**Desktop robotic hand, five fingers, on a swivelling stand**

**Who and why**
- A firm rents teaching equipment to schools and colleges. Its units are grabbed, stalled and repaired between hires.
- Students program the hand and must see how each movement reaches the fingertip.

**What it must do**
- Curl and open each finger and the thumb separately, under power.
- Swivel through 180 degrees, in under 1 s unloaded; curl a finger in under 1 s.
- Hold a 300 g bar, 25 to 40 mm in diameter, for a minute without tipping over, whichever way it faces.

**Hard use**
- With the base held down, 12 N sideways on any fingertip leaves no bend.
- A finger blocked at full power, anywhere in its travel, does no damage.
- A technician changes a whole finger in 15 minutes with hand tools.
- One switch within easy reach cuts all movement.

**Limits**
- Height: 380 mm.
- Base with everything fixed to it: 180 by 160 mm.
- Mass: 1 kg.
- Dry classrooms, 10 to 35 °C.
- Supply: the firm's 6 V, 5 A adapter with a 5.5 by 2.1 mm plug.

**Volume, cost and maker**
- 500 a year.
- Build cost: €250 at most, electronics included.
- The maker is a small sheet-cutting and bending shop with a bar lathe. It has no budget for moulds, and two people assemble by hand.

---

**What a finger has to carry**

The bar weighs 0.3 × 9.81 = 2.9 N. Shared by four fingers that is 0.74 N each, but a clumsy grip can put it all on one, so I size the structure for 3 N on one fingertip. The other two loads come from students: 12 N sideways on a fingertip, and a motor stalled against a hand.

The adapter limits the motors. One at each of fifteen joints, at 0.6 A each when stalled, would want 9 A of the 5 A available. One per digit and one for the swivel want 5 × 0.6 + 2 = 5 A. So each digit gets a single motor, and its outer joints must follow the knuckle.

They could follow by a cord and a return spring. The spring takes part of the grip, cords stretch between hires, and the path is hidden. I choose flat links, which push as well as pull and leave the folding of the finger in view. A link anchored on the palm turns the middle phalanx, and a second, from the first phalanx, turns the fingertip. From knuckle to end a finger is 92.5 mm long, with joints 27.7 and 37.1 mm apart.

**Motors in the palm**

The finger roots stand 20.5 to 23 mm apart across the palm. Standard servos, 20 mm wide, would overlap, because the fanned fingers draw together below their roots. Metal-gear micro servos, 11.8 mm wide, fit. Each gives 0.06 N m continuously and 0.18 N m at stall.

They go in from the palm's face, shaft first. The other way round, horns and rods would swing where the bar lies. The price is that the cases stand 18 mm out of the palm.

A finger's horn swings parallel to the palm and its phalanx swings across it, so the push rod has a ball joint at each end. The horn is 9 mm long and the phalanx's lever 12.1 mm. Over the 70 degrees of travel the ratio is 1.42 at least, so a knuckle has at least 0.06 × 1.42 = 0.085 N m continuously and 0.25 N m at stall. For strength I count on 0.39 N m for every digit, just above a stall at the thumb's greatest ratio, 0.18 × 2.1 = 0.38.

What does the bar ask? The outer joints fold along with the knuckle, so I estimate that a pad sinks up to 120 mm per radian of knuckle. Hung wholly on the pads, the bar needs 0.74 × 0.12 = 0.09 N m, just over the continuous figure. Pinched against the knuckle links and the middle servo's case, with good friction, I estimate 0.025 to 0.05 N m. Nitrile pads on the fingertips are there for that friction.

The thumb's servo hangs on a shelf behind the palm. A 19 mm arm and a flat link push the thumb's middle phalanx. It has 0.055 N m continuously.

**Flat pieces, because moulds don't pay**

A mould at, say, €4,000 adds €8 to each of the first year's 500 units, for every shape. Laser-cut plates need none, so the cost aim settles it: the hand is made of sheet. Phalanges are 4 mm aluminium 5052, anodised black. Links are 1.5 mm stainless 301, with both eyes reamed in one jig. The palm is 2 mm aluminium. A back plate of aluminium would hide the horns and rods, so it is 2 mm clear PETG, which the laser also cuts. Threadlocker could craze it, so the spacers' screws hold by a dry nylon patch instead.

The knuckle bracket is the exception. Its cheek, 8.9 mm high and 2 mm thick, carries the whole digit. A push of 12 N at the fingertip, 99.5 mm above the cheek's middle, twists it with 1.19 N m. That is 1,190 / (0.286 × 8.9 × 2²) = 117 MPa of shear, equivalent to 203 MPa, or about 210 with the bending from the same push. Aluminium 5052-H32 yields near 190, and S355 at 355. So the knuckle brackets are steel, zinc-plated black, and the wrist bracket too. All five digits share one bracket, one first phalanx and one fingertip.

**Joints that survive a screwdriver**

If a joint's play depended on how hard its screw is turned, the first repair would bind it. Nearly every pivot is therefore a turned brass sleeve. The moving plate runs between its flange and a washer, on a length 0.25 mm greater than the plate's thickness. The screw goes fully tight and the joint stays free. Sleeves are pressed into the aluminium. In the steel bracket a press fit would squeeze the thread, so there the sleeve slips in and a second screw clamps its flange. There are 31 sleeves in four kinds, all work for the bar lathe. Six more pivots, on pieces too thin for a pressed sleeve, are bought shoulder screws.

A screw head on the middle phalanx stops the open finger, and the bracket's upper edge stops the closed one.

**Swivel and stand**

Hand and bar, about 0.65 kg taken at 60 mm from the axis, have 0.0023 kg m². Reaching 375 degrees a second (6.5 rad/s) in 0.1 s takes 0.15 N m. A standard servo gives 0.5 N m continuously and 1.5 at stall. A separate slewing ring would unload its shaft, but adds a bearing and machined seats. For the cost aim I let the hand ride on the servo's two ball bearings, through a disc horn and the wrist bracket.

The stand could be folded steel, which needs bending and paint. I choose acrylic, 4 mm for the tower and 5 mm for the foot, laser-cut flat, tabbed together and held by M3 screws in trapped nuts. Its masking paper stays on as the outer surface, with a few scored seams. Acrylic can crack in a fall, and the paper will scuff; whether spare panels are answer enough is still to be asked of the firm.

The foot measures 161 by 127 mm. A 40 mm bar's centre lies about 46 mm in front of the swivel axis, which is itself 10 mm forward of the foot's centre. Facing forward, the bar is 2 mm outside the front feet's centre line and tips with 2.9 × 0.002 = 0.006 N m. The stand's panels alone, about 0.26 kg, hold it down with 0.26 × 9.81 × 0.054 = 0.14 N m.

**Leads, board and assembly**

The finger leads cross the palm, pass a 9 mm hole and hang in a slack loop behind the wrist, joined by the thumb's. The hole passes a plug beside three leads; a split grommet goes on afterwards. The controller stands on four 8 mm posts outside the rear wall, so its switch and sockets are in the open. Each servo has a resettable fuse against a shorted lead.

The tower is built lying on its front wall, so that each nut in the top plate stays in its slot until its screw takes it. Digits are built on their brackets at the bench. The palm gets its finger servos, then the digits, thumb drive and spacers. It slides back onto two dowels on the wrist bracket, takes three screws, and the back plate closes it.

To change a finger, the technician cuts the tie that holds the thumb's lead to the back plate, removes the plate's four screws, the rod's lower ball screw and two bracket screws, and slides the finger off. The servo stays in the palm. The new finger's push rod is first set to the old one's length: near the open stop it acts about 8 mm from the knuckle, so 8 × 0.07 = 0.56 mm of difference would use up the 4 degrees that the stored limits keep clear.

**Check against the brief**

- Separate digits, 180 degree swivel: met, with a motor per digit and a wrist servo rated for just 180 degrees.
- Movement in view: met; the horns and rods show through the clear back plate. Whether the plate stands the grabbing has to be tested.
- Speed: met unloaded, 180 / 375 = 0.48 s for the swivel, plus 0.1 s for its ramps, and 62 / 325 = 0.19 s for a finger between its stored limits, each against 1 s.
- 300 g bar for a minute: to be tested. With poor friction a 40 mm bar needs about 0.095 N m, above the continuous 0.085. On 25 and 30 mm bars the little finger lands on its bare middle phalanx, so three pads hold, with up to 2.9 / 3 × 0.12 = 0.12 N m a knuckle. If the servos can't hold that for a minute, the palm rest described below must carry part of the bar, or the fingers need stronger servos.
- No tipping: met, 0.006 against 0.14 N m facing forward, which is the worst way.
- 12 N sideways: to be tested. The knuckle bracket's cheek holds by the sum above, but the pivots, palm, wrist bracket and wrist bearings carry the push too.
- Blocked finger: not shown in mid-travel, missed near the stored limits until a test shows otherwise. Driven onto a stop, the bracket would see 355 to 390 MPa, which is yield. The controller therefore stores limits that keep every program 4 degrees of knuckle short of both stops. That is at least 4 × 0.95 = 3.8 degrees of horn, more than the gear play. Blocked in mid-travel, the bracket sees an estimated 240 to 280 MPa, against 355. At a finger's open limit the rod pulls only about 5.1 mm from the horn's axis, against 8.2 in mid-travel. A stall there loads the rod with 0.18 / 0.0051 = 35 N instead of 22, and the bracket may still come near yield. The palm's edge at the digit's root has little to spare: I estimate that it yields from about 0.4 N m, against 0.39. Both pieces need more section there before release. A stall in mid-travel and close to each limit has to be tested, motor heat included.
- Finger change in 15 minutes: to be tested.
- One switch: met for cutting all six motors. Easy reach isn't shown: it sits on the rear of the stand, and its place on the board isn't in the model yet. It must be set clear of the leads and tried from the front.
- Height: met, 338 mm of 380.
- Base: met, 161 by about 141 mm with the lead loops behind the board, of 180 by 160.
- Mass: met by estimate. I reckon 710 g of 1 kg, steel brackets included.
- Dry classroom: met for dryness; nothing is sealed, and nothing needs to be. The plastics soften well above 35 °C, but the motors' heat at 35 °C has to be tested.
- Supply: met but for the first moment of a full stall, and the plug fits. All six motors stalled take the full 5 A and leave nothing for the board's 0.1 A, so the controller eases a stalled wrist to 1.5 A. That makes 3 + 1.5 + 0.1 = 4.6 A. For the first moment's 5.1 A, the controller must limit the wrist from the start, or the firm confirm that its adapter rides it out.
- Cost: not costed; served by sheet pieces without moulds, one small servo per digit, shared digit pieces and no slewing ring. Parts and labour must be priced against €250, and assembly timed for two people and 500 a year.

One weak spot I can't accept: the servos have no brake and the palm no rest, so the bar drops when the power goes, and nobody who grabs for the switch will take it out first. A safe stop with a bar in the hand is therefore missed. Before release the palm must get a rest that keeps a 25 to 40 mm bar from falling when the fingers go limp, and that lets the fingertips curl past it when the hand is empty. How far it reaches out, how it stops each bar from rolling off, and where it passes between the servo cases and the fingertips' paths have to be worked out. The model doesn't have this rest yet.

Another stays open: nothing gives between finger and gears, so a blow reaches the teeth. A link that yields must be worked out, or the firm asked whether it will change servos between hires. Two more I accept. The thumb sweeps low and level and does not pinch against a fingertip. Gear play leaves each horn 1 to 3 degrees loose.

design.py (build123d, millimetres) builds the pieces and their assembly, and ends with product, the parts list, where each made piece names the folder of its shop programs. Part 1 of 2:

FILE: design.py
"""Five-finger desktop robot hand: six servos, five linked digits, a swivel and an acrylic pedestal."""

import math

from build123d import *


# Screws and nuts
M2, M3 = 2, 3
M2_CLEAR, M3_CLEAR = 2.2, 3.4
M2_PITCH, M3_PITCH = 0.4, 0.5
PAN_HEAD = {M2: (4, 1.6), M3: (5.6, 2.4)}  # ISO 7045: across, high
BUTTON_HEAD = (5.7, 1.65)  # ISO 7380 M3
CAP_HEAD = (3.8, 2, 1.5)  # ISO 4762 M2: across, high, key
NUT = {M2: (4, 1.6), M3: (5.5, 2.4)}  # ISO 4032: across flats, high
LOCK_RING = (5.2, 1.6)  # collar of an ISO 10511 M3 locknut: across, high
WASHER_D, WASHER_T = 5, 0.3
SHOULDER_D, SHOULDER_L, SHOULDER_THREAD, SHOULDER_HEAD = 3, 3, 3, (5, 1.6)  # M2 shoulder screw
DOWEL_D, DOWEL_L = 2, 6  # ISO 2338, pressed into the wrist bracket
DOWEL_HOLE, DOWEL_ROOM = 2.05, 2.2  # in the palm: a reamed slip fit locates it; the wider second hole only clocks it, and takes up the scatter of their pitch

# Pedestal: black acrylic sheet with its masking paper left on
PAD_D, PAD_H = 10, 3
PADS = [(side * x, y) for x, y in [(33.5, -54), (73, 2), (33.5, 54)] for side in (-1, 1)]
FOOT_T, PANEL_T = 5, 4
FOOT_W, FOOT_D, FOOT_SIDE, FOOT_FRONT = 161, 127, 56, 82
FOOT_HOLES = [(28, -59), (40, -52), (51, -44), (64, -24), (64, -12), (75, -22), (75, -12), (48, 7), (71, 27), (59, 37), (50, 44)]  # for accessories, on both sides
FOOT_HOLE_D, FOOT_SLOT, FOOT_SLOT_Y = 3.6, (14, 3.6), -59  # the narrowest that the laser cuts in this sheet
DECK = PAD_H + FOOT_T
WALL_H, WALL_BASE, WALL_SHOULDER, SHOULDER_H, WALL_CROWN = 121, 96, 63, 111.5, 47
WALL_GAP = 56  # between front and rear wall
VENT_L, VENT_W, VENT_PITCH, VENT_H, VENTS = 37, 4, 16.5, 57, 3
SIDE_LEAN, SIDE_X, SIDE_TAB, SIDE_L = 8.2, 34.2, 22, 114.4
TOP_H, TOP_W, TOP_SIDE, TOP_END, TOP_TAB = 114, 62, 30, 47, 21
TOP_SCREW_X = 16
BASE_SCREW_X, BASE_TAB, BASE_TAB_X = 37, 18, 18
TAB_PLAY, TAB_LEAD = 0.3, 0.8  # the tabs' corners are cut off as a lead-in
TRAP_LAND, TRAP_DEPTH, TRAP_PLAY = 4, 9, 0.3  # T-slot for a trapped nut
LEAD_ARCH = (10, 4.5)  # at the foot of the rear wall, for the wrist servo's lead
SEAM_W, SEAM_DEPTH, SEAM_X = 0.75, 0.3, 13  # the dark seams in the panels' faces, scored by the laser
WALL_SEAMS = [((SEAM_X, 0), (SEAM_X, WALL_H))]
TOP_SEAMS = [((SEAM_X, TRAP_DEPTH - WALL_GAP / 2), (SEAM_X, WALL_GAP / 2 - TRAP_DEPTH))]  # it ends short of the T-slots
SEAM_LEFT, SEAM_RIGHT, SEAM_REAR = -56, 75, 27
FOOT_SEAMS = [((x, -FOOT_D / 2), (x, SEAM_REAR)) for x in (SEAM_LEFT, SEAM_RIGHT)] + [((-FOOT_W / 2, SEAM_REAR), (SEAM_RIGHT, SEAM_REAR))]
TOP_Z = DECK + TOP_H + PANEL_T

# Controller: it stands upright on four nylon posts outside the rear wall, with its switch and all sockets in the open
BOARD_L, BOARD_W, BOARD_T, BOARD_R = 58, 42, 1.6, 2
BOARD_H, BOARD_HOLE = 42, 3.2
BOARD_HOLES = [(x, y) for x in (-24.5, 24.5) for y in (-17, 17)]  # 49 x 34
POST_H, POST_AF = 8, 5.5
PIN_PITCH, PIN_W, PIN_HOLE, PIN_UP, PIN_DOWN = 2.54, 0.64, 1, 6, 3  # servo connector, 2.54 mm pitch
HEADERS = [(-8.5 + 5 * k, -14.5) for k in range(6)]
PLUG_H, PLUG_GRIP = 14, 0.04  # the plug's spring contacts grip the pins
PLUG_KEY, PLUG_PLAY, SHROUD_T = 0.8, 0.1, 0.9  # JR servo plug: its two bevelled edges enter the shroud one way only
JACK_AT, JACK_BODY, JACK_BORE, JACK_PIN = (-14.5, 9), (10, 13, 9), 5.7, 2  # for a 5.5 x 2.1 DC plug
JACK_SLOTS = [(0, 0, 3, 0), (0, 6, 2.3, 0), (-4.5, 7, 2.5, 90), (4.5, 7, 2.5, 90)]  # x, y, length, angle
JACK_SLOT_W, JACK_PEG, JACK_PEG_D, LEG_PLAY = 1, 9, 1.6, 0.3

# Wrist servo of standard size; heights count from the underside of its ears
BIG_L, BIG_W, BIG_LOW, BIG_HIGH, BIG_BOSS = 40, 20, 27, 10, 12
BIG_OFFSET, BIG_EARS, BIG_EAR_T, BIG_HOLES = 10, 54, 2.5, (48, 10)
BIG_SPLINE, BIG_TEETH, BIG_TOP = 5.9, 25, 15.5  # 25T spline
BIG_WINDOW, BIG_LEAD = (41, 20.5), 22  # window for a 40 x 20 standard servo
BIG_BOOT, BOOT_NOTCH_R = (1.5, 4.2, 3), 2.75  # the lead's boot, and the notch that lets it through the window
DISC_D, DISC_T, DISC_TOP, DISC_HUB, DISC_CIRCLE = 20, 3, 17.5, 9, 14  # 25T disc horn with four M3 holes

# Micro servos; heights count from the underside of their ears
MICRO_L, MICRO_W, MICRO_LOW, MICRO_HIGH, MICRO_DOME = 22.3, 11.8, 15.7, 6.4, 10.6
MICRO_EARS, MICRO_EAR_T, MICRO_HOLES = 32.3, 2.4, 28
MICRO_SPLINE, MICRO_TEETH, MICRO_TOP = 4.8, 20, 13.8  # 20T spline
MICRO_WINDOW, MICRO_LEAD = (23, 12.3), 12.5  # window for a 9 g micro servo
MICRO_OFFSET = (MICRO_L - MICRO_W) / 2
HORN_HUB, HORN_TOP, HORN_R = 7, 14.8, 9
ARM_T, ARM_R = 2.8, 19
SHAFT_SUNK, SHAFT_PLAY, HUB_GAP = 4, 0.1, 0.4

# Push rods with M2 ball links
BALL_D, BALL_L, BALL_NECK, BALL_BORE = 4.8, 8, 2.9, 2.1  # the necks hold the leaning rod's end clear of the first phalanx
EYE_D, EYE_T, SHANK_D, SHANK_FROM, SHANK_TO = 6.8, 1.8, 3.8, 5, 14
ROD_CENTRES, ROD_L = 51.1, 35
ENTRY_LEAN = 3  # a finger slides onto the palm so far aslant, which takes its lower ball past the horn's screw

# Hand: x runs toward the thumb, y from the palm's face to the back, z up
WRIST_Z, WRIST_TURN, PALM_SET = 140, -32, 16
SHEET, BEND_R = 2, 2
ROOTS = {  # across, up, fan
    "little": (-32, 72.5, -10.5),
    "ring": (-10.5, 83.5, -1.5),
    "middle": (12.5, 89.5, 4),
    "index": (33, 78, 16.5),
    "thumb": (4, 20, 94.5),
}
# The finger servos go in shaft first and lie with their ears on the palm's face, so no lead passes a window.
SERVO_SHIFT = {"little": 8, "ring": 6.5, "middle": 5.5, "index": 5.5}  # toward the thumb
SERVO_DROP = 30
TOOTH_H, TOOTH_W = 11, 23
PALM_HEEL = [(-43, 72, 0), (-36.5, 37, 20), (-33.5, 26.5, 4), (-26, 19, 8), (-19.5, 6.5, 3)]
PALM_LOBE = [(52, 30.3, 3), (55.5, 34, 3), (55.5, 39.5, 2), (50, 41, 5), (42.5, 47, 5), (40.5, 64, 8), (45, 75, 8)]
LEAD_HOLE, LEAD_HOLE_D = (-13, 21.7), 9  # a servo plug passes it beside three leads
GROMMET_D, GROMMET_LIP, GROMMET_BORE = 10.6, 1, 7
GROMMET_SLIT, SLIT_ANGLE = 0.8, 30  # it is slipped over the leads once they are threaded
WRIST_SCREWS = [(-12.5, 13), (-4.5, 13), (9.5, 10.3)]
WRIST_DOWELS = [(-14.5, 9.3), (2.5, 9.3)]
WRIST_W, WRIST_REACH = 34, 29
UPRIGHT_HIGH, UPRIGHT_LOW, UPRIGHT_STEP = 16.2, 13.6, -0.5  # it steps down under the thumb's bracket
SPACERS = [(0, 73), (-26, 24.5), (-6.5, 28.5), (9, 37)]  # each stands 2 or more from all that the rods, their nuts and the horns sweep
SPACER_AF, SPACER_L, SPACER_THREAD = 4, 30, 6
BACK_OUTLINE = [(-30, 20.5, 4), (-22, 20.5, 4), (-17, 24, 4), (2, 24, 6), (18, 38, 6), (18, 58, 4), (27, 65, 3), (34, 65, 2), (32, 71, 3), (6, 79, 10), (-24, 70, 10), (-36, 56, 6)]
BACK_VENTS, BACK_VENT = [(-9, z) for z in (43, 50, 57)], (30, 3)

# Digits, seen from the thumb's side: x runs from the palm's face to the back, y along the open finger
PHALANX_T, LINK_T, GAP = 4, 1.5, 0.5
KNUCKLE, MIDDLE_JOINT, TIP_JOINT = Vector(24.5, 16), Vector(27.5, 43.5), Vector(25, 80.5)
ANCHOR, TAIL = Vector(-6.5, 6.5), Vector(22, 27.5)  # pins of the knuckle link
SPUR, HEEL = Vector(15.5, 42.5), Vector(32.5, 72)  # pins of the tip link
LEVER = Vector(29.5, 5)  # ball of the push rod
BOSS_R, LINK_EYE, LINK_W = 3.5, 7, 4.2
# The phalanges' outlines run round these circles (centre, radius); a negative radius is a hollow.
FIRST_SHAPE = [((28.5, 0), 3), (LEVER, 3), ((61.5, 18), -30), ((31, 43.5), 4), (MIDDLE_JOINT, 4), (SPUR, BOSS_R), ((7.5, 28), -12), ((22.8, 0), 3)]
MIDDLE_SHAPE = [(TAIL, 3), (MIDDLE_JOINT, 5.5), ((28, 68), 5), (TIP_JOINT, 5), ((23, 82.5), 2.2), ((-39.5, 68), -60), ((20, 42), 3.5)]
TIP_SHAPE = [(HEEL, BOSS_R), ((93.5, 98), -60), ((31, 105.8), 2.7), ((26.2, 105.5), 3), ((50, 90), 30), (TIP_JOINT, 4.5)]
KNUCKLE_LINK_PATH, KNUCKLE_LINK_R = [ANCHOR, (0.5, 22), (18, 14), TAIL], (9, 7)
GRIP_SEAT = [(24.4, 88, 0.5), (27.6, 108.5, 0)]  # the rubber pad lies in this step of the fingertip: x, y, radius
GRIP_FACE = [(23.9, 108.5, 3), (20, 94, 30), (20, 88, 0)]
GRIP, PAYLOAD_KG = Vector(GRIP_FACE[1][:2]), 0.3  # where a pad meets a gripped bar, and what the four fingers hold together
TIP_LINK_PATH, TIP_LINK_R = [SPUR, (31.5, 53), HEEL], 24
STOP_ANGLE = 228  # of the stop screw, round the heel
CURL, THUMB_POSE = 70, 12
SLEEVE_D, SLEEVE_PLAY, FLANGE_D, END_PLAY = 4, 0.06, 6, 0.25
SEAT_D, SEAT_PRESS, SPIGOT_SHORT = 3.5, 0.03, 0.2  # a sleeve's spigot is pressed into its seat in a phalanx, and ends short of the far face
SEAT_PLAY = 0.04  # the knuckle sleeve's spigot is a slip fit in its steel seat; zinc and nickel take up 0.02 of this
SLEEVE_THREAD = 5  # of the long sleeves; the short ones are tapped through
LEAD_IN = 0.3
ROOT_SCREW_X, ROOT_W, ROOT_LOW = 5, 8.5, -4
RELIEF = SHEET  # the slot under the cheek's bend; its end is round, as the digit's whole load passes it
EAR_R, EAR_GAP = 3, 1
EAR_LOW, EAR_HIGH = ANCHOR.Y - EAR_R, ANCHOR.Y + EAR_R
CHEEK_LOW, CHEEK_KNEE, CHEEK_R = 4.5, 11, 4
CHEEK_HIGH = 13.4  # the closed first phalanx stops on this edge

# Layers across a digit, toward the thumb: where each begins
FIRST_Z = -PHALANX_T / 2
MIDDLE_Z = FIRST_Z - GAP - PHALANX_T
KNUCKLE_LINK_Z = MIDDLE_Z - GAP - LINK_T
EAR_Z = KNUCKLE_LINK_Z - EAR_GAP - SHEET
CHEEK_Z = FIRST_Z + PHALANX_T + GAP

# Thumb drive, in the thumb's side view
THUMB_SHAFT, THUMB_PIN = Vector(28.5, 29), Vector(25, 35.5)
THUMB_LINK_L, THUMB_LIFT, THUMB_YAW = 23, 5, 144
SHELF_FROM, SHELF_TO, SHELF_RIM, SHELF_FOOT = 30, 48, 2.7, 8
SHELF_SCREWS, SHELF_SCREW_DROP = (33.5, 43), 4
THUMB_LINK_Z = MIDDLE_Z - THUMB_LIFT - LINK_T
THUMB_SERVO_Z = THUMB_LINK_Z - GAP - HORN_TOP
SHELF_Z = THUMB_SERVO_Z + MICRO_EAR_T
SHELF_SCREW_Z = SHELF_Z + SHEET + BEND_R + SHELF_SCREW_DROP

# Pivot sleeves: the spigot's diameter; lengths of spigot, flange and journal, and of the thread if it ends short
KNUCKLE_SLEEVE = (SEAT_D - SEAT_PLAY, SHEET - SPIGOT_SHORT, GAP, PHALANX_T + END_PLAY)
JOINT_SLEEVE = (SEAT_D + SEAT_PRESS, PHALANX_T - SPIGOT_SHORT, GAP, PHALANX_T + END_PLAY, SLEEVE_THREAD)
LINK_SLEEVE = (SEAT_D + SEAT_PRESS, PHALANX_T - SPIGOT_SHORT, GAP, LINK_T + END_PLAY)
THUMB_SLEEVE = (SEAT_D + SEAT_PRESS, PHALANX_T - SPIGOT_SHORT, THUMB_LIFT, LINK_T + END_PLAY, SLEEVE_THREAD)

# Leads: points and directions, on the hand or the pedestal
LEAD_D, RIBBON_T = 2.2, 1.3
LEAD_PLACES = [(-1.3, -1.3), (-1.3, 1.3), (1.3, 1.3), (1.3, -1.3), (0, 3.6)]  # in the bundle; the thumb's lies on the fingers' four
PALM_RUNS = {
    "little": [],
    "ring": [((-7, -14, 31), (-0.5, 0.2, -0.8))],
    "middle": [((6, -14, 35), (-0.7, 0, -0.7))],
    "index": [((16, -16, 31), (-1, 0, 0)), ((0, -15, 29), (-1, 0.2, -0.4))],
}
TIE_W, TIE_T, TIE_HEAD = 2.5, 1, (4.4, 3.4)
LOOM_W, TIE_SLOT, TIE_H, TIE_DEPTH = 5, 3, 90, 17  # the bundle is tied to the rear wall and under a spacer
BAR_W = BACK_VENTS[1][1] - BACK_VENTS[0][1] - BACK_VENT[1]
THUMB_TIE = (2, BACK_VENTS[0][1] + (BACK_VENT[1] + BAR_W) / 2)  # round a bar of the back plate
LOOP_START, LOOP_WAY, LOOP_END = (-7, 31, 17), (0, 1, -0.6), (-8, 68, 131)  # 20 or more of slack is left at both ends of the swivel
PLUG_BENDS = [8, 10.6, 13.2, 15.8, 18.4, 8]  # radius of each lead behind its plug
THUMB_RUN = [((21, 39, 54), (-0.8, -0.1, -0.6))]  # round the back plate's edge
THUMB_DROP = [((-8, 38, 36), (0, 0.2, -1)), ((-8, 41, 26), (0, 0.4, -1))]  # down the back plate to the bundle
WRIST_RUN = [((0, -26.5, 99), (0, 0, -1)), ((0, 0, 20), (0, 0.6, -0.8)), ((0, (WALL_GAP + PANEL_T) / 2, DECK + 1.5), (0, 1, 0))]

ON_FLOOR = (Align.CENTER, Align.CENTER, Align.MIN)
HANGING = (Align.CENTER, Align.CENTER, Align.MAX)
FLIP = Rot(180, 0, 0)
SIDE_VIEW = Location(Plane.YZ)


def polar(radius, angle):
    return Vector(radius, 0).rotate(Axis.Z, angle)


def heading(way):
    return math.degrees(math.atan2(way.Y, way.X))


def meet(a, from_a, b, from_b, side=1):
    """The point at two given distances from a and b, left of the line from a to b if side is 1."""
    span = (b - a).length
    opening = math.acos((from_a**2 + span**2 - from_b**2) / (2 * from_a * span))
    return a + polar(from_a, heading(b - a) + side * math.degrees(opening))


def rounded(corners):
    """A polygon of corners (x, y, radius)."""
    with BuildSketch(mode=Mode.PRIVATE) as shape:
        with BuildLine():
            FilletPolyline([c[:2] for c in corners], radius=[c[2] for c in corners], close=True)
        make_face()
    return shape.sketch


def mirrored(half):
    """The corners of a whole outline from those of its right half, bottom to top."""
    return half + [(-x, y, r) for x, y, r in reversed(half)]


def wrapped(circles):
    """An outline of tangents and arcs, anticlockwise round circles (centre, radius); a negative radius is a hollow."""
    circles = [(Vector(centre), radius) for centre, radius in circles]
    pairs = list(zip(circles, circles[1:] + circles[:1]))
    normals = [heading(b - a) - math.degrees(math.acos((ra - rb) / (b - a).length)) for (a, ra), (b, rb) in pairs]
    with BuildSketch(mode=Mode.PRIVATE) as shape:
        with BuildLine():
            for k, ((a, ra), (b, rb)) in enumerate(pairs):
                before, after = normals[k - 1], normals[k]
                half_way = before + ((after - before + 180) % 360 - 180) / 2
                ThreePointArc(a + polar(ra, before), a + polar(ra, half_way), a + polar(ra, after))
                Line(a + polar(ra, after), b + polar(rb, after))
        make_face()
    return shape.sketch


def quarter_ring(centre, angle):
    """The section of a right-angle bend about centre, in the quarter that begins at angle."""
    with BuildSketch(mode=Mode.PRIVATE) as shape:
        with Locations(centre):
            Circle(BEND_R + SHEET)
            Circle(BEND_R, mode=Mode.SUBTRACT)
            Rectangle(BEND_R + SHEET, BEND_R + SHEET, rotation=angle, align=Align.MIN, mode=Mode.INTERSECT)
    return shape.sketch


def serrated(diameter, teeth):
    """The section of a servo's spline."""
    with BuildSketch(mode=Mode.PRIVATE) as shape:
        Polygon(*[polar(diameter / 2 - 0.2 * (k % 2), k * 180 / teeth) for k in range(2 * teeth)], align=None)
    return shape.sketch


def tabs(width, length):
    """A strip along y whose two ends are tabs."""
    with BuildSketch(mode=Mode.PRIVATE) as shape:
        Rectangle(width, length)
        chamfer(shape.vertices(), TAB_LEAD)
    return shape.sketch


def plug_section(play):
    """A servo plug across its three contacts, so much larger all round."""
    with BuildSketch(mode=Mode.PRIVATE) as shape:
        Rectangle(PIN_PITCH + 2 * play, 3 * PIN_PITCH + 2 * play)
        chamfer(shape.vertices().group_by(Axis.X)[0], PLUG_KEY)
    return shape.sketch


def nut_trap():
    """A T-slot for an M3 screw and its nut, from an edge at the origin toward +y."""
    flats, height = NUT[M3]
    with BuildSketch(mode=Mode.PRIVATE) as shape:
        Rectangle(M3_CLEAR, TRAP_DEPTH, align=(Align.CENTER, Align.MIN))
        with Locations((0, TRAP_LAND)):
            Rectangle(flats + TRAP_PLAY, height + TRAP_PLAY, align=(Align.CENTER, Align.MIN))
    return shape.sketch


def seam(start, end, face):
    """The V that is scored from start to end in a panel's face, which lies so high."""
    run = Vector(end) - Vector(start)
    with BuildPart(mode=Mode.PRIVATE) as score:
        with BuildSketch(Plane((*start, face), x_dir=(-run.Y, run.X, 0), z_dir=run)):
            Polygon((-SEAM_W / 2, 0), (0, -SEAM_DEPTH), (SEAM_W / 2, 0), align=None)
        extrude(amount=run.length)
    return score.part


def servo_seat(at, hole):
    """The window and the two holes of a micro servo whose shaft stands at the origin of at."""
    with BuildSketch(mode=Mode.PRIVATE) as shape:
        with Locations(at * Pos(MICRO_OFFSET, 0)):
            RectangleRounded(*MICRO_WINDOW, 0.5)
            with GridLocations(MICRO_HOLES, 0, 2, 1):
                Circle(hole / 2)
    return shape.sketch


def jack_legs(play):
    """The section of the supply jack's legs and its peg, or without play of their holes."""
    with BuildSketch(mode=Mode.PRIVATE) as shape:
        for x, y, length, angle in JACK_SLOTS:
            with Locations((x, y)):
                SlotOverall(length - play, JACK_SLOT_W - play, rotation=angle)
        with Locations((0, JACK_PEG)):
            Circle((JACK_PEG_D - play) / 2)
    return shape.sketch


def on_palm(name, x, y):
    """Where a point of a digit's root lies on the palm plate."""
    across, up, fan = ROOTS[name]
    point = Vector(across, up) + Vector(x, y).rotate(Axis.Z, -fan)
    return point.X, point.Y


def root_on_palm(name):
    across, up, fan = ROOTS[name]
    return Pos(across, up) * Rot(0, 0, -fan)


SHELF_HOLES = [(SHELF_SCREW_Z, y) for y in SHELF_SCREWS]
STOP = HEEL + polar(BOSS_R + CAP_HEAD[0] / 2, STOP_ANGLE)


# Pedestal


def make_foot_plate():
    slot_w = PANEL_T + TAB_PLAY
    with BuildPart() as plate:
        with BuildSketch():
            add(rounded(mirrored([(FOOT_FRONT / 2, -FOOT_D / 2, 3), (FOOT_W / 2, -FOOT_SIDE / 2, 3), (FOOT_W / 2, FOOT_SIDE / 2, 3), (FOOT_FRONT / 2, FOOT_D / 2, 3)])))
            with GridLocations(2 * BASE_TAB_X, WALL_GAP + PANEL_T, 2, 2):
                Rectangle(BASE_TAB + TAB_PLAY, slot_w, mode=Mode.SUBTRACT)
            with Locations((0, FOOT_SLOT_Y)):
                SlotOverall(*FOOT_SLOT, mode=Mode.SUBTRACT)
        extrude(amount=FOOT_T)
        with GridLocations(2 * BASE_SCREW_X, WALL_GAP + PANEL_T, 2, 2):
            Hole(FOOT_HOLE_D / 2)
        with Locations([(side * x, y) for x, y in FOOT_HOLES for side in (-1, 1)]):
            Hole(FOOT_HOLE_D / 2)
        for line in FOOT_SEAMS:
            add(seam(*line, FOOT_T), mode=Mode.SUBTRACT)
    return plate.part


def wall_outline():
    """What the front and the rear wall share: tabs, slots and screw seats."""
    slot_w = PANEL_T + TAB_PLAY
    with BuildSketch(mode=Mode.PRIVATE) as shape:
        add(rounded(mirrored([(WALL_BASE / 2, 0, 0), (WALL_SHOULDER / 2, SHOULDER_H, 3), (WALL_CROWN / 2, WALL_H, 3)])))
        with GridLocations(2 * BASE_TAB_X, 0, 2, 1):
            add(tabs(BASE_TAB, 2 * (FOOT_T - TAB_PLAY)))
        with GridLocations(2 * BASE_SCREW_X, 0, 2, 1):
            add(nut_trap(), mode=Mode.SUBTRACT)
        with Locations((0, TOP_H + PANEL_T / 2)):
            Rectangle(TOP_TAB + TAB_PLAY, slot_w, mode=Mode.SUBTRACT)
            with GridLocations(2 * TOP_SCREW_X, 0, 2, 1):
                Circle(M3_CLEAR / 2, mode=Mode.SUBTRACT)
        for side in (-1, 1):
            with Locations((side * SIDE_X, VENT_H)):
                Rectangle(slot_w, SIDE_TAB + TAB_PLAY, rotation=side * SIDE_LEAN, mode=Mode.SUBTRACT)
    return shape.sketch


def make_front_wall():
    with BuildPart() as wall:
        with BuildSketch():
            add(wall_outline())
            with Locations((0, VENT_H)), GridLocations(0, VENT_PITCH, 1, VENTS):
                RectangleRounded(VENT_L, VENT_W, 1.2, mode=Mode.SUBTRACT)
        extrude(amount=PANEL_T)
        for line in WALL_SEAMS:
            add(seam(*line, PANEL_T), mode=Mode.SUBTRACT)
    return wall.part


def make_rear_wall():
    with BuildPart() as wall:
        with BuildSketch():
            add(wall_outline())
            RectangleRounded(LEAD_ARCH[0], 2 * LEAD_ARCH[1], 1.5, mode=Mode.SUBTRACT)
            with Locations([(y, BOARD_H + x) for x, y in BOARD_HOLES]):
                Circle(M3_CLEAR / 2, mode=Mode.SUBTRACT)
            with Locations((0, TIE_H)), GridLocations(LOOM_W + TIE_SLOT, 0, 2, 1):
                RectangleRounded(TIE_SLOT, 2 * TIE_W, 1, mode=Mode.SUBTRACT)
        extrude(amount=PANEL_T)
    return wall.part


def make_side_wall():
    with BuildPart() as wall:
        with BuildSketch():
            Rectangle(WALL_GAP, SIDE_L)
            add(tabs(SIDE_TAB, WALL_GAP + 2 * PANEL_T), rotation=90)
        extrude(amount=PANEL_T)
    return wall.part


def make_top_plate():
    with BuildPart() as plate:
        with BuildSketch():
            add(rounded(mirrored([(TOP_END / 2, -WALL_GAP / 2, 0), (TOP_W / 2, -TOP_SIDE / 2, 2), (TOP_W / 2, TOP_SIDE / 2, 2), (TOP_END / 2, WALL_GAP / 2, 0)])))
            add(tabs(TOP_TAB, WALL_GAP + 2 * PANEL_T))
            RectangleRounded(*BIG_WINDOW, 0.5, rotation=90, mode=Mode.SUBTRACT)
            with Locations((0, -BIG_WINDOW[0] / 2)):
                Circle(BOOT_NOTCH_R, mode=Mode.SUBTRACT)
            with PolarLocations(WALL_GAP / 2, 2, start_angle=90), GridLocations(0, 2 * TOP_SCREW_X, 1, 2):
                add(nut_trap(), rotation=90, mode=Mode.SUBTRACT)
        extrude(amount=PANEL_T)
        with GridLocations(BIG_HOLES[1], BIG_HOLES[0], 2, 2):
            Hole(M3_CLEAR / 2)
        for line in TOP_SEAMS:
            add(seam(*line, PANEL_T), mode=Mode.SUBTRACT)
    return plate.part


def make_controller():
    with BuildPart() as board:
        with BuildSketch():
            RectangleRounded(BOARD_L, BOARD_W, BOARD_R)
        extrude(amount=BOARD_T)
        with Locations(BOARD_HOLES):
            Hole(BOARD_HOLE / 2)
        with Locations(HEADERS), GridLocations(0, PIN_PITCH, 1, 3):
            Hole(PIN_HOLE / 2)
        with BuildSketch(), Locations(JACK_AT):
            add(jack_legs(0))
        extrude(amount=BOARD_T, mode=Mode.SUBTRACT)
    return board.part


# Palm and wrist


def make_palm_plate():
    half = TOOTH_W / 2
    corner = lambda name, x, radius: (*on_palm(name, x, TOOTH_H), radius)
    thumb_edge = [(*on_palm("thumb", half + 1, TOOTH_H), 2), corner("thumb", -half - 1, 2)]
    teeth = [corner("index", half - 1, 2), corner("index", -half, 0.5), corner("middle", half - 1, 1), corner("middle", -half, 1)]
    teeth += [corner("ring", half - 2, 1), corner("ring", -half, 1), corner("little", half - 2, 1), corner("little", -half, 2)]
    with BuildPart() as plate:
        with BuildSketch():
            add(rounded(PALM_HEEL + thumb_edge + PALM_LOBE + teeth))
            for name in ROOTS:
                with Locations(root_on_palm(name)):
                    with Locations((CHEEK_Z + (SHEET - BEND_R) / 2, CHEEK_LOW - TAB_PLAY)):
                        Rectangle(SHEET + BEND_R + 2 * TAB_PLAY, TOOTH_H - CHEEK_LOW + 1, align=(Align.CENTER, Align.MIN), mode=Mode.SUBTRACT)
                    with GridLocations(2 * ROOT_SCREW_X, 0, 2, 1):
                        Circle(M2 / 2, mode=Mode.SUBTRACT)
            for name, shift in SERVO_SHIFT.items():
                add(servo_seat(root_on_palm(name) * Pos(shift, -SERVO_DROP - MICRO_OFFSET) * Rot(0, 0, 90), M2), mode=Mode.SUBTRACT)
        extrude(amount=SHEET)
        with Locations(LEAD_HOLE):
            Hole(LEAD_HOLE_D / 2)
        with Locations(WRIST_SCREWS):
            Hole(M3_CLEAR / 2)
        for centre, size in zip(WRIST_DOWELS, (DOWEL_HOLE, DOWEL_ROOM)):
            with Locations(Pos(*centre) * FLIP):
                CounterSinkHole(size / 2, size / 2 + LEAD_IN, counter_sink_angle=90)
        with Locations(SPACERS + [on_palm("thumb", *hole) for hole in SHELF_HOLES]):
            Hole(M2_CLEAR / 2)
    return plate.part


def make_back_plate():
    with BuildPart() as plate:
        with BuildSketch():
            add(rounded(BACK_OUTLINE))
            with Locations(BACK_VENTS):
                SlotOverall(*BACK_VENT, mode=Mode.SUBTRACT)
        extrude(amount=SHEET)
        with Locations(SPACERS):
            Hole(M2_CLEAR / 2)
    return plate.part


def make_wrist_bracket():
    """The origin lies on the swivel axis, on the face of the disc horn."""
    left, right = -WRIST_W / 2, WRIST_W / 2
    rise = WRIST_Z - TOP_Z - DISC_TOP
    face, fold = SHEET - PALM_SET, SHEET + BEND_R
    start, back = face + fold, WRIST_REACH - PALM_SET
    high, low = UPRIGHT_HIGH + rise, UPRIGHT_LOW + rise
    with BuildPart() as bracket:
        with BuildSketch():
            add(rounded([(left, start, 0), (right, start, 0), (right, back, 3), (left, back, 3)]))
        extrude(amount=SHEET)
        with BuildSketch(Plane.YZ.offset(left)):
            add(quarter_ring((start, fold), 180))
        extrude(amount=WRIST_W)
        with BuildSketch(Plane.XZ.offset(-face)):
            add(rounded([(left, fold, 0), (right, fold, 0), (right, low, 3), (UPRIGHT_STEP, low, 1), (UPRIGHT_STEP, high, 1.5), (left, high, 3)]))
            with Locations([(x, z + rise) for x, z in WRIST_SCREWS]):
                Circle(M3 / 2, mode=Mode.SUBTRACT)
            with Locations([(x, z + rise) for x, z in WRIST_DOWELS]):
                Circle(DOWEL_D / 2, mode=Mode.SUBTRACT)
        extrude(amount=-SHEET)
        Hole(PAN_HEAD[M3][0] / 2 + TAB_PLAY)
        with PolarLocations(DISC_CIRCLE / 2, 4, start_angle=45):
            Hole(M3_CLEAR / 2)
    return bracket.part


def make_thumb_shelf():
    """Drawn in the thumb's side view, from the face that the servo's ears lie on."""
    fold = SHEET + BEND_R
    start, radius = SHEET + fold, MICRO_WINDOW[1] / 2 + SHELF_RIM
    seat = Pos(THUMB_SHAFT) * Rot(0, 0, THUMB_YAW)
    along = lambda x, y, r: (*tuple((seat * Pos(MICRO_OFFSET + x, y)).position)[:2], r)
    end = MICRO_EARS / 2 + 1.5
    with BuildPart() as shelf:
        with BuildSketch():
            add(rounded([(start, SHELF_FROM, 0), along(8, radius, 3), along(-end, radius, 4), along(-end, -radius, 4), along(end - 3, -radius, 5), (start, SHELF_TO, 0)]))
            add(servo_seat(seat, M2), mode=Mode.SUBTRACT)
        extrude(amount=SHEET)
        with BuildSketch(Plane.XZ.offset(-SHELF_TO)):
            add(quarter_ring((start, fold), 180))
        extrude(amount=SHELF_TO - SHELF_FROM)
        with BuildSketch(Plane.YZ.offset(SHEET)):
            add(rounded([(SHELF_FROM, fold, 0), (SHELF_TO, fold, 0), (SHELF_TO, fold + SHELF_FOOT, 2), (SHELF_FROM, fold + SHELF_FOOT, 2)]))
            with Locations([(y, z - SHELF_Z) for z, y in SHELF_HOLES]):
                Circle(M2 / 2, mode=Mode.SUBTRACT)
        extrude(amount=SHEET)
    return shelf.part


# Digits


def make_knuckle_bracket():
    """A Z: the ear in front of the palm anchors the knuckle link, the cheek behind it carries the knuckle, the web stops the closed digit."""
    fold = SHEET + BEND_R
    left, right = EAR_Z + fold, CHEEK_Z - BEND_R
    with BuildPart() as bracket:
        with BuildSketch(Plane.XZ):
            wing = [(ROOT_W, ROOT_LOW, 2), (ROOT_W, CHEEK_LOW - RELIEF, 2), (right, CHEEK_LOW - RELIEF, 0)]
            crest = [(right, CHEEK_HIGH, 0), (FIRST_Z - GAP, CHEEK_HIGH, 0.5), (left + SHEET, EAR_HIGH, 1), (left, EAR_HIGH, 0)]
            add(rounded([(left, ROOT_LOW, 1), *wing, *crest]))
            with Locations((right, CHEEK_LOW - RELIEF / 2)):
                Circle(RELIEF / 2, mode=Mode.SUBTRACT)
            with GridLocations(2 * ROOT_SCREW_X, 0, 2, 1):
                Circle(M2_CLEAR / 2, mode=Mode.SUBTRACT)
        extrude(amount=SHEET)
        with BuildSketch(Plane.XY.offset(EAR_LOW)):
            add(quarter_ring((left, -fold), 90))
        extrude(amount=EAR_HIGH - EAR_LOW)
        with BuildSketch(Plane.XY.offset(CHEEK_LOW)):
            add(quarter_ring((right, BEND_R), 270))
        extrude(amount=CHEEK_HIGH - CHEEK_LOW)
        with BuildSketch(Plane.YZ.offset(EAR_Z)):
            nose = ANCHOR.X - EAR_R
            add(rounded([(-fold, EAR_LOW, 0), (-fold, EAR_HIGH, 0), (nose, EAR_HIGH, 2.5), (nose, EAR_LOW, 2.5)]))
            with Locations(ANCHOR):
                Circle(M2 / 2, mode=Mode.SUBTRACT)
        extrude(amount=SHEET)
        with BuildSketch(Plane.YZ.offset(CHEEK_Z)):
            far, high = KNUCKLE.X + CHEEK_R, KNUCKLE.Y + CHEEK_R
            head = [(far - 6, CHEEK_LOW, 8), (far, KNUCKLE.Y - CHEEK_R, 6), (far, high, CHEEK_R), (KNUCKLE.X - 2, high, CHEEK_R)]
            add(rounded([(BEND_R, CHEEK_LOW, 0), *head, (CHEEK_KNEE + 3, CHEEK_HIGH, 6), (BEND_R, CHEEK_HIGH, 0)]))
        extrude(amount=SHEET)
        with Locations(SIDE_VIEW * Pos(KNUCKLE.X, KNUCKLE.Y, CHEEK_Z) * FLIP):
            CounterSinkHole(SEAT_D / 2, SEAT_D / 2 + LEAD_IN, counter_sink_angle=90)
    return bracket.part


def plate(outline, origin, thickness, reamed, tapped=()):
    """A flat link about its first pivot, with reamed holes (centre, diameter) and holes tapped M2."""
    with BuildPart() as link:
        with BuildSketch(Plane(origin=-origin)):
            add(outline)
        extrude(amount=thickness)
        for centre, size in reamed:
            with Locations(Pos(centre - origin) * Pos(0, 0, thickness), Pos(centre - origin) * FLIP):
                CounterSinkHole(size / 2, size / 2 + LEAD_IN, counter_sink_angle=90)
        for centre in tapped:
            with Locations(centre - origin):
                Hole(M2 / 2)
    return link.part


def bores(*centres):
    """Holes that run on a sleeve."""
    return [(centre, SLEEVE_D) for centre in centres]


def seats(*centres):
    """Holes that a sleeve is pressed into."""
    return [(centre, SEAT_D) for centre in centres]


def strap(path, radii):
    """The outline of a bright link: a band along path, with an eye at each end."""
    with BuildSketch(mode=Mode.PRIVATE) as shape:
        with BuildLine():
            FilletPolyline(path, radius=radii) if len(path) > 2 else Line(path)
            offset(amount=LINK_W / 2)
        make_face()
        with Locations(path[0], path[-1]):
            Circle(LINK_EYE / 2)
    return shape.sketch


def make_first_phalanx():
    return plate(wrapped(FIRST_SHAPE), KNUCKLE, PHALANX_T, bores(KNUCKLE) + seats(MIDDLE_JOINT, SPUR), tapped=[LEVER])


def make_middle_phalanx():
    return plate(wrapped(MIDDLE_SHAPE), MIDDLE_JOINT, PHALANX_T, bores(MIDDLE_JOINT, TIP_JOINT) + seats(TAIL), tapped=[STOP])


def make_thumb_phalanx():
    return plate(wrapped(MIDDLE_SHAPE), MIDDLE_JOINT, PHALANX_T, bores(MIDDLE_JOINT, TIP_JOINT) + seats(TAIL, THUMB_PIN), tapped=[STOP])


def make_fingertip():
    (_, low, _), (x, high, _) = GRIP_SEAT
    with BuildSketch(mode=Mode.PRIVATE) as outline:
        add(wrapped(TIP_SHAPE))
        add(rounded([(0, low, 0), *GRIP_SEAT, (x, high + 1, 0), (0, high + 1, 0)]), mode=Mode.SUBTRACT)
    return plate(outline.sketch, TIP_JOINT, PHALANX_T, seats(TIP_JOINT, HEEL))


def make_grip_pad():
    """The rubber face of a fingertip, about the tip's pivot."""
    with BuildPart() as pad:
        with BuildSketch(Plane(origin=-TIP_JOINT)):
            add(rounded(GRIP_SEAT + GRIP_FACE))
        extrude(amount=PHALANX_T)
    return pad.part


def make_knuckle_link():
    return plate(strap(KNUCKLE_LINK_PATH, KNUCKLE_LINK_R), ANCHOR, LINK_T, [(ANCHOR, SHOULDER_D), *bores(TAIL)])


def make_tip_link():
    return plate(strap(TIP_LINK_PATH, TIP_LINK_R), SPUR, LINK_T, bores(SPUR, HEEL))


def make_thumb_link():
    crank, pin = Vector(0, 0), Vector(THUMB_LINK_L, 0)
    return plate(strap([crank, pin], 0), crank, LINK_T, [(crank, SHOULDER_D), *bores(pin)])


def sleeve(spigot_d, spigot, flange, journal, thread=None):
    """A pivot, seated in its carrier up to the flange; the link runs on the journal, under the washer of a screw in its end."""
    with BuildPart() as bush:
        Cylinder(spigot_d / 2, spigot, align=HANGING)
        Cylinder(FLANGE_D / 2, flange, align=ON_FLOOR)
        Cylinder((SLEEVE_D - SLEEVE_PLAY) / 2, flange + journal, align=ON_FLOOR)
        rims = bush.edges().filter_by(GeomType.CIRCLE).sort_by(Axis.Z)
        chamfer([rims[0], rims[-1]], LEAD_IN)
        with Locations((0, 0, flange + journal)):
            Hole((M2 - M2_PITCH) / 2)
            Hole(M2 / 2, thread)
    return bush.part


def make_knuckle_sleeve():
    """Its spigot only locates it: a second screw and washer clamp its flange to the cheek, which squares the digit."""
    return sleeve(*KNUCKLE_SLEEVE)


def make_joint_sleeve():
    return sleeve(*JOINT_SLEEVE)


def make_link_sleeve():
    return sleeve(*LINK_SLEEVE)


def make_thumb_sleeve():
    return sleeve(*THUMB_SLEEVE)


# Bought parts


def screw(size, length, washer=False):
    """A pan head screw with a cross recess, plain or with a captive washer under its head."""
    across, high = PAN_HEAD[size]
    seat = WASHER_T if washer else 0
    with BuildPart() as part:
        with Locations((0, 0, seat)):
            Cylinder(across / 2, high, align=ON_FLOOR)
        fillet(part.edges().sort_by(Axis.Z)[-1], high / 2)
        if washer:
            Cylinder(WASHER_D / 2, seat, align=ON_FLOOR)
        Cylinder(size / 2, length - seat, align=HANGING)
        chamfer(part.edges().sort_by(Axis.Z)[0], 0.12 * size)
        with Locations((0, 0, seat + high)), PolarLocations(0, 2, angular_range=180):
            Box(size, size / 4, high / 2, align=HANGING, mode=Mode.SUBTRACT)
    return part.part


def button_screw(length):
    across, high = BUTTON_HEAD
    with BuildPart() as part:
        with BuildSketch(Plane.XZ):
            with BuildLine():
                Polyline((1.4, high), (0, high), (0, -length), (M3 / 2 - 0.35, -length), (M3 / 2, 0.35 - length), (M3 / 2, 0), (across / 2, 0), (across / 2, 0.35))
                RadiusArc((across / 2, 0.35), (1.4, high), -3)
            make_face()
        revolve()
        with BuildSketch(Plane.XY.offset(high)):
            RegularPolygon(1, 6, major_radius=False)
        extrude(amount=-1.1, mode=Mode.SUBTRACT)
    return part.part


def make_stop_screw():
    across, high, key = CAP_HEAD
    with BuildPart() as part:
        Cylinder(across / 2, high, align=ON_FLOOR)
        Cylinder(M2 / 2, PHALANX_T, align=HANGING)
        rims = part.edges().filter_by(GeomType.CIRCLE).sort_by(Axis.Z)
        chamfer([rims[0], rims[-1]], 0.2)
        with BuildSketch(Plane.XY.offset(high)):
            RegularPolygon(key / 2, 6, major_radius=False)
        extrude(amount=-1.1, mode=Mode.SUBTRACT)
    return part.part


def make_shoulder_screw():
    """The pivot of a link on a piece that is too thin for a pressed sleeve; the origin lies on the end of the shoulder."""
    across, high = SHOULDER_HEAD
    with BuildPart() as part:
        Cylinder(M2 / 2, SHOULDER_THREAD, align=HANGING)
        Cylinder((SHOULDER_D - SLEEVE_PLAY) / 2, SHOULDER_L, align=ON_FLOOR)
        with Locations((0, 0, SHOULDER_L)):
            Cylinder(across / 2, high, align=ON_FLOOR)
        rims = part.edges().filter_by(GeomType.CIRCLE).sort_by(Axis.Z)
        chamfer([rims[0], rims[-1]], 0.2)
        with BuildSketch(Plane.XY.offset(SHOULDER_L + high)):
            RegularPolygon(1, 6, major_radius=False)
        extrude(amount=-1.1, mode=Mode.SUBTRACT)
    return part.part


def make_dowel():
    with BuildPart() as pin:
        Cylinder(DOWEL_D / 2, DOWEL_L, align=ON_FLOOR)
        chamfer(pin.edges().filter_by(GeomType.CIRCLE), 0.2)
    return pin.part


def hexagon(size, flats, height, ring=None):
    """A nut, a locknut with its ring, or a threaded post."""
    with BuildPart() as part:
        with BuildSketch():
            RegularPolygon(flats / 2, 6, major_radius=False)
        extrude(amount=height)
        if ring:
            with Locations((0, 0, height)):
                Cylinder(ring[0] / 2, ring[1], align=ON_FLOOR)
        Hole(size / 2)
    return part.part


def make_spacer():
    with BuildPart() as spacer:
        with BuildSketch():
            RegularPolygon(SPACER_AF / 2, 6, major_radius=False)
        extrude(amount=SPACER_L)
        with Locations(Pos(0, 0, SPACER_L), FLIP):
            Hole(M2 / 2, SPACER_THREAD)
    return spacer.part


def cable_tie(width, depth, flats=None):
    """A tie drawn shut round a square bar, or a hexagon of these flats, and the leads on it; its head lies on the leads, toward +y."""
    half, slope = width / 2, math.tan(math.radians(60))
    bar = [(flats / 2 / slope, 0), (half, half * slope - flats / 2)] if flats else [(half, 0)]
    held = rounded(mirrored([(x, y + TIE_T, 0) for x, y in [*bar, (half, depth)]]))
    with BuildPart() as tie:
        with BuildSketch():
            add(held)
            offset(amount=TIE_T)
            add(held, mode=Mode.SUBTRACT)
        extrude(amount=TIE_W / 2, both=True)
        with Locations((0, depth + TIE_T)):
            Box(*TIE_HEAD, TIE_HEAD[0], align=(Align.CENTER, Align.MIN, Align.CENTER))
    return tie.part


def make_rubber_foot():
    with BuildPart() as pad:
        Cone(PAD_D / 2 - 0.8, PAD_D / 2, PAD_H, align=HANGING)
    return pad.part


def make_grommet():
    with BuildPart() as grommet:
        with Locations((0, 0, -GROMMET_LIP), (0, 0, SHEET)):
            Cylinder(GROMMET_D / 2, GROMMET_LIP, align=ON_FLOOR)
        Cylinder(LEAD_HOLE_D / 2, SHEET, align=ON_FLOOR)
        Hole(GROMMET_BORE / 2)
        rims = grommet.edges().filter_by(GeomType.CIRCLE).group_by(Axis.Z)
        fillet(rims[0] + rims[-1], GROMMET_LIP / 2)
        Box(GROMMET_D, GROMMET_SLIT, GROMMET_D, rotation=(0, 0, SLIT_ANGLE), align=(Align.MIN, Align.CENTER, Align.CENTER), mode=Mode.SUBTRACT)
    return grommet.part


def case_details(length, width, middle, low, seams):
    """What is cut from a servo's case: the seams between its three parts and the wells of its four long screws."""
    with BuildPart(mode=Mode.PRIVATE) as cuts:
        with BuildSketch(*[Plane(origin=(middle, 0, z)) for z in seams]):
            Rectangle(length + 1, width + 1)
            RectangleRounded(length - 0.4, width - 0.4, 0.8, mode=Mode.SUBTRACT)
        extrude(amount=0.3)
        with Locations((middle, 0, -low)), GridLocations(length - width / 3, width * 2 / 3, 2, 2):
            Cylinder(width / 10, 0.8, align=ON_FLOOR)
    return cuts.part


def make_micro_servo():
    with BuildPart() as case:
        with BuildSketch(Plane(origin=(MICRO_OFFSET, 0, -MICRO_LOW))):
            RectangleRounded(MICRO_L, MICRO_W, 1)
        extrude(amount=MICRO_LOW + MICRO_HIGH)
        with BuildSketch(Plane(origin=(MICRO_OFFSET, 0, 0))):
            RectangleRounded(MICRO_EARS, MICRO_W, 1.5)
            with GridLocations(MICRO_HOLES, 0, 2, 1):
                Circle(M2_CLEAR / 2, mode=Mode.SUBTRACT)
        extrude(amount=MICRO_EAR_T)
        with BuildSketch(Plane.XY.offset(MICRO_HIGH)):
            Circle(MICRO_W / 2 - 0.1)
            with Locations((MICRO_W / 2, 0)):
                Circle(MICRO_W / 4)
        extrude(amount=MICRO_DOME - MICRO_HIGH)
        add(case_details(MICRO_L, MICRO_W, MICRO_OFFSET, MICRO_LOW, (-11, -2)), mode=Mode.SUBTRACT)
        with Locations((0, 0, MICRO_DOME)):
            Hole((MICRO_SPLINE + SHAFT_PLAY) / 2, SHAFT_SUNK)
    return case.part


def make_wrist_servo():
    with BuildPart() as case:
        with BuildSketch(Plane(origin=(BIG_OFFSET, 0, -BIG_LOW))):
            RectangleRounded(BIG_L, BIG_W, 1.2)
        extrude(amount=BIG_LOW + BIG_HIGH)
        chamfer(case.edges().group_by(Axis.Z)[-1], 0.8)
        with BuildSketch(Plane(origin=(BIG_OFFSET, 0, 0))):
            RectangleRounded(BIG_EARS, BIG_W - 1.5, 2)
            with GridLocations(*BIG_HOLES, 2, 2):
                Circle(2, mode=Mode.SUBTRACT)
        extrude(amount=BIG_EAR_T)
        with BuildSketch(Plane.XY.offset(BIG_HIGH)):
            Circle(BIG_W / 3)
            with Locations((BIG_OFFSET + 2, 0)):
                RectangleRounded(BIG_L - 12, BIG_W / 2, 2)
        extrude(amount=BIG_BOSS - BIG_HIGH)
        with Locations((BIG_OFFSET - BIG_L / 2, 0, -BIG_LEAD)):
            Box(*BIG_BOOT, align=(Align.MAX, Align.CENTER, Align.CENTER))
        add(case_details(BIG_L, BIG_W, BIG_OFFSET, BIG_LOW, (-20, -3)), mode=Mode.SUBTRACT)
        with Locations((0, 0, BIG_BOSS)):
            Hole((BIG_SPLINE + SHAFT_PLAY) / 2, 2 * SHAFT_SUNK)
    return case.part


def output_shaft(diameter, teeth, sunk, case_top, top, thread):
    with BuildPart() as shaft:
        with Locations((0, 0, case_top)):
            Cylinder(diameter / 2, sunk - SHAFT_PLAY, align=HANGING)
        with BuildSketch(Plane.XY.offset(case_top)):
            add(serrated(diameter, teeth))
        extrude(amount=top - case_top)
        with Locations((0, 0, top)):
            Hole(thread / 2, 2 * thread)
    return shaft.part


def make_micro_output():
    return output_shaft(MICRO_SPLINE, MICRO_TEETH, SHAFT_SUNK, MICRO_DOME, MICRO_TOP, M2)


def make_wrist_output():
    return output_shaft(BIG_SPLINE, BIG_TEETH, 2 * SHAFT_SUNK, BIG_BOSS, BIG_TOP, M3)


def horn(radius):
    """A single aluminium arm on a micro servo's spline, tapped M2 at its end."""
    with BuildPart() as arm:
        with BuildSketch(Plane.XY.offset(HORN_TOP)):
            add(wrapped([((0, 0), HORN_HUB / 2 - 0.3), ((radius, 0), 2.6), ((radius / 2, 0.1), 2.9)]))
        extrude(amount=-ARM_T)
        with Locations((0, 0, HORN_TOP)):
            Cylinder(HORN_HUB / 2, HORN_TOP - MICRO_DOME - HUB_GAP, align=HANGING)
        with BuildSketch(Plane.XY.offset(MICRO_DOME)):
            add(serrated(MICRO_SPLINE, MICRO_TEETH))
        extrude(amount=MICRO_TOP - MICRO_DOME, mode=Mode.SUBTRACT)
        Hole(M2_CLEAR / 2)
        with Locations((radius, 0)):
            Hole(M2 / 2)
    return arm.part


def make_finger_horn():
    return horn(HORN_R)


def make_thumb_horn():
    return horn(ARM_R)


def make_disc_horn():
    with BuildPart() as disc:
        with Locations((0, 0, DISC_TOP)):
            Cylinder(DISC_D / 2, DISC_T, align=HANGING)
            Cylinder(DISC_HUB / 2, DISC_TOP - BIG_BOSS - HUB_GAP, align=HANGING)
        with BuildSketch(Plane.XY.offset(BIG_BOSS)):
            add(serrated(BIG_SPLINE, BIG_TEETH))
        extrude(amount=BIG_TOP - BIG_BOSS, mode=Mode.SUBTRACT)
        Hole(M3_CLEAR / 2)
        with PolarLocations(DISC_CIRCLE / 2, 4, start_angle=45):
            Hole(M3 / 2)
    return disc.part


def make_link_ball():
    with BuildPart() as ball:
        Sphere(BALL_D / 2)
        Cylinder(BALL_NECK / 2, BALL_L)
        Hole(BALL_BORE / 2)
    return ball.part

def make_rod_end():
    with BuildPart() as end:
        with BuildSketch(Plane.XZ):
            Circle(EYE_D / 2)
            Rectangle(SHANK_D - 0.8, SHANK_FROM, align=(Align.CENTER, Align.MIN))
        extrude(amount=EYE_T / 2, both=True)
        with Locations((0, 0, SHANK_FROM)):
            Cylinder(SHANK_D / 2, SHANK_TO - SHANK_FROM, align=ON_FLOOR)
        Sphere((BALL_D + SHAFT_PLAY) / 2, mode=Mode.SUBTRACT)
        with Locations((0, 0, SHANK_TO)):
            Hole(M2 / 2, SHANK_TO - SHANK_FROM - 1)
    return end.part


def make_push_rod():
    with BuildPart() as rod:
        Cylinder(M2 / 2, ROD_L, align=HANGING)
        chamfer(rod.edges().filter_by(GeomType.CIRCLE), 0.24)
    return rod.part


def make_supply_jack():
    width, length, height = JACK_BODY
    mouth = BOARD_W / 2 - JACK_AT[1]
    with BuildPart() as jack:
        with Locations((0, mouth - length / 2)):
            Box(width, length, height, align=ON_FLOOR)
        with BuildSketch():
            add(jack_legs(LEG_PLAY))
        extrude(amount=-PIN_DOWN)
        with BuildSketch(Plane((0, mouth, height / 2), z_dir=(0, -1, 0))):
            Circle(JACK_BORE / 2)
            Circle(JACK_PIN / 2, mode=Mode.SUBTRACT)
        extrude(amount=length - 3, mode=Mode.SUBTRACT)
    return jack.part


def make_servo_header():
    with BuildPart() as header:
        rim = 2 * (PLUG_PLAY + SHROUD_T)
        Box(PIN_PITCH + rim, 3 * PIN_PITCH + rim, PIN_PITCH + PIN_UP, align=ON_FLOOR)
        with BuildSketch(Plane.XY.offset(PIN_PITCH)):
            add(plug_section(PLUG_PLAY))
        extrude(amount=PIN_UP, mode=Mode.SUBTRACT)
        chamfer(header.faces().sort_by(Axis.Z)[-1].inner_wires()[0].edges(), LEAD_IN)
        with Locations((0, 0, -PIN_DOWN)), GridLocations(0, PIN_PITCH, 1, 3):
            Box(PIN_W, PIN_W, PIN_DOWN + PIN_PITCH + PIN_UP, align=ON_FLOOR)
    return header.part


def make_servo_plug():
    with BuildPart() as plug:
        with BuildSketch():
            add(plug_section(0))
        extrude(amount=PLUG_H)
        with GridLocations(0, PIN_PITCH, 1, 3):
            Box(PIN_W - PLUG_GRIP, PIN_W - PLUG_GRIP, PIN_UP + 1, align=ON_FLOOR, mode=Mode.SUBTRACT)
    return plug.part


# Where everything stands

SWIVEL = Pos(0, -BIG_OFFSET, TOP_Z)
WRIST_SERVO = SWIVEL * Rot(0, 0, 90)
DISC = SWIVEL * Rot(0, 0, WRIST_TURN)
HAND = DISC * Pos(0, -PALM_SET, WRIST_Z - TOP_Z)
UPRIGHT_SHEET = Rot(90, 0, 0)
BOARD = Location(Plane((0, WALL_GAP / 2 + PANEL_T + POST_H, DECK + BOARD_H), (0, 0, -1), (0, 1, 0)))


def way(frame, x, y, z):
    """A direction of frame, in the product's axes."""
    return (frame * Pos(x, y, z)).position - frame.position


def from_front(x, z, depth=0):
    """On the palm, with z pointing out of its face."""
    return HAND * Pos(x, depth, z) * UPRIGHT_SHEET


def from_back(x, z, depth):
    return from_front(x, z, depth) * FLIP


class Digit:
    """The places of one digit's links and pivots, with its knuckle bent so far."""

    def __init__(self, name, bend=0):
        across, up, fan = ROOTS[name]
        self.name, self.number, self.bend = name, list(ROOTS).index(name) + 1, bend
        self.root = HAND * Pos(across, 0, up) * Rot(0, fan, 0)
        self.side = self.root * SIDE_VIEW
        self.axis = way(self.side, 0, 0, 1)

        joint = KNUCKLE + (MIDDLE_JOINT - KNUCKLE).rotate(Axis.Z, bend)
        spur = KNUCKLE + (SPUR - KNUCKLE).rotate(Axis.Z, bend)
        tail = meet(joint, (TAIL - MIDDLE_JOINT).length, ANCHOR, (TAIL - ANCHOR).length)
        middle_turn = heading(tail - joint) - heading(TAIL - MIDDLE_JOINT)
        tip = joint + (TIP_JOINT - MIDDLE_JOINT).rotate(Axis.Z, middle_turn)
        heel = meet(tip, (HEEL - TIP_JOINT).length, spur, (HEEL - SPUR).length)
        self.pin = joint + (THUMB_PIN - MIDDLE_JOINT).rotate(Axis.Z, middle_turn)

        self.first = self.at(KNUCKLE, FIRST_Z, bend)
        self.middle = self.at(joint, MIDDLE_Z, middle_turn)
        self.tip = self.at(tip, FIRST_Z, heading(heel - tip) - heading(HEEL - TIP_JOINT))
        self.knuckle_link = self.at(ANCHOR, KNUCKLE_LINK_Z, heading(tail - ANCHOR) - heading(TAIL - ANCHOR))
        self.tip_link = self.at(spur, CHEEK_Z, heading(heel - spur) - heading(HEEL - SPUR))
        self.stop = self.middle * Pos(STOP - MIDDLE_JOINT) * Pos(0, 0, PHALANX_T)
        self.grip = self.tip * Pos(GRIP - TIP_JOINT) * Pos(0, 0, PHALANX_T / 2)

        # Each pivot stands on the face of the piece that carries it.
        self.pivots = {
            "knuckle": self.at(KNUCKLE, CHEEK_Z) * FLIP,
            "middle": self.at(joint, FIRST_Z) * FLIP,
            "tip": self.at(tip, FIRST_Z) * FLIP,
            "anchor": self.at(ANCHOR, EAR_Z + SHEET),
            "tail": self.at(tail, MIDDLE_Z) * FLIP,
            "spur": self.at(spur, FIRST_Z + PHALANX_T),
            "heel": self.at(heel, FIRST_Z + PHALANX_T),
        }
        self.screws = [self.root * Pos(x, -SHEET, 0) * UPRIGHT_SHEET for x in (-ROOT_SCREW_X, ROOT_SCREW_X)]

    def at(self, point, layer, angle=0):
        return self.side * Pos(point.X, point.Y, layer) * Rot(0, 0, angle)

    @property
    def servo_screws(self):
        return [self.servo * Pos(MICRO_OFFSET + x, 0, 0) * FLIP for x in (-MICRO_HOLES / 2, MICRO_HOLES / 2)]


class Finger(Digit):
    """A digit whose servo stands in the palm and pushes the first phalanx through a rod."""

    def __init__(self, name, bend=0):
        super().__init__(name, bend)
        self.servo = self.root * Location(Plane((SERVO_SHIFT[name], -MICRO_EAR_T, -SERVO_DROP - MICRO_OFFSET), (0, 0, 1), (0, 1, 0)))
        self.top_ball = self.first * Pos(LEVER - KNUCKLE) * Pos(0, 0, -BALL_L / 2) * FLIP
        top = (self.servo.inverse() * self.top_ball).position
        reach = math.sqrt(ROD_CENTRES**2 - (top.Z - HORN_TOP - BALL_L / 2) ** 2)
        self.horn = self.servo * Rot(0, 0, heading(meet(Vector(0, 0), HORN_R, Vector(top.X, top.Y), reach, -1)))
        self.low_ball = self.horn * Pos(HORN_R, 0, HORN_TOP + BALL_L / 2)
        along = (self.top_ball.position - self.low_ball.position).normalized()
        low_end = Location(Plane(self.low_ball.position, way(self.root, 0, 1, 0).cross(along), along))
        self.rod_ends = [low_end, low_end * Pos(0, 0, ROD_CENTRES) * FLIP * Rot(0, 0, 90)]
        self.rod = low_end * Pos(0, 0, (ROD_CENTRES + ROD_L) / 2)


class Thumb(Digit):
    """A digit whose servo hangs on a shelf behind the palm and pushes the middle phalanx through a flat link."""

    def __init__(self, bend):
        super().__init__("thumb", bend)
        crank = meet(THUMB_SHAFT, ARM_R, self.pin, THUMB_LINK_L, -1)
        self.shelf = self.at(Vector(0, 0), SHELF_Z)
        self.shelf_screws = [self.root * Pos(x, 0, z) * UPRIGHT_SHEET for x, z in SHELF_HOLES]
        self.servo = self.at(THUMB_SHAFT, THUMB_SERVO_Z, THUMB_YAW)
        self.horn = self.at(THUMB_SHAFT, THUMB_SERVO_Z, heading(crank - THUMB_SHAFT))
        self.link = self.at(crank, THUMB_LINK_Z, heading(self.pin - crank))
        self.crank_pivot = self.at(crank, THUMB_LINK_Z - GAP)
        self.pin_pivot = self.at(self.pin, MIDDLE_Z) * FLIP


FINGERS = [Finger(name) for name in SERVO_SHIFT]
THUMB = Thumb(THUMB_POSE)
DIGITS = [*FINGERS, THUMB]
JOINT_PIVOTS, LINK_PIVOTS = ("middle", "tip"), ("tail", "spur", "heel")
JOINT_END = Pos(0, 0, GAP + PHALANX_T + END_PLAY)
LINK_END = Pos(0, 0, GAP + LINK_T + END_PLAY)
THUMB_END = Pos(0, 0, THUMB_LIFT + LINK_T + END_PLAY)

# The screws of the pedestal, each with z pointing out of the panel that it holds
TOP_SCREWS = [Pos(x, side * (WALL_GAP / 2 + PANEL_T), TOP_Z - PANEL_T / 2) * Rot(-90 * side, 0, 0) * Rot(0, 0, 90) for side in (-1, 1) for x in (-TOP_SCREW_X, TOP_SCREW_X)]
BASE_SCREWS = [Pos(x, side * (WALL_GAP + PANEL_T) / 2, PAD_H) * FLIP * Rot(0, 0, 90) for side in (-1, 1) for x in (-BASE_SCREW_X, BASE_SCREW_X)]
EAR_SCREWS = [Pos(x * BIG_HOLES[1] / 2, y * BIG_HOLES[0] / 2, TOP_Z + BIG_EAR_T) for y in (-1, 1) for x in (-1, 1)]
DISC_SCREWS = [DISC * Pos(polar(DISC_CIRCLE / 2, 45 + 90 * k)) * Pos(0, 0, DISC_TOP + SHEET) for k in range(4)]
POSTS = [BOARD * Pos(x, y, -POST_H) for x, y in BOARD_HOLES]
SOCKETS = [BOARD * Pos(x, y, BOARD_T) for x, y in HEADERS]
LOOM_TIE = from_front(SPACERS[2][0], SPACERS[2][1] + SPACER_AF / 2 + TIE_T, TIE_DEPTH) * Rot(0, 0, 180)
WALL_TIE = Pos(0, WALL_GAP / 2 - TIE_T, DECK + TIE_H)
LEAD_TIE = HAND * Pos(THUMB_TIE[0], SHEET + SPACER_L - TIE_T, THUMB_TIE[1]) * Rot(0, 90, 0)
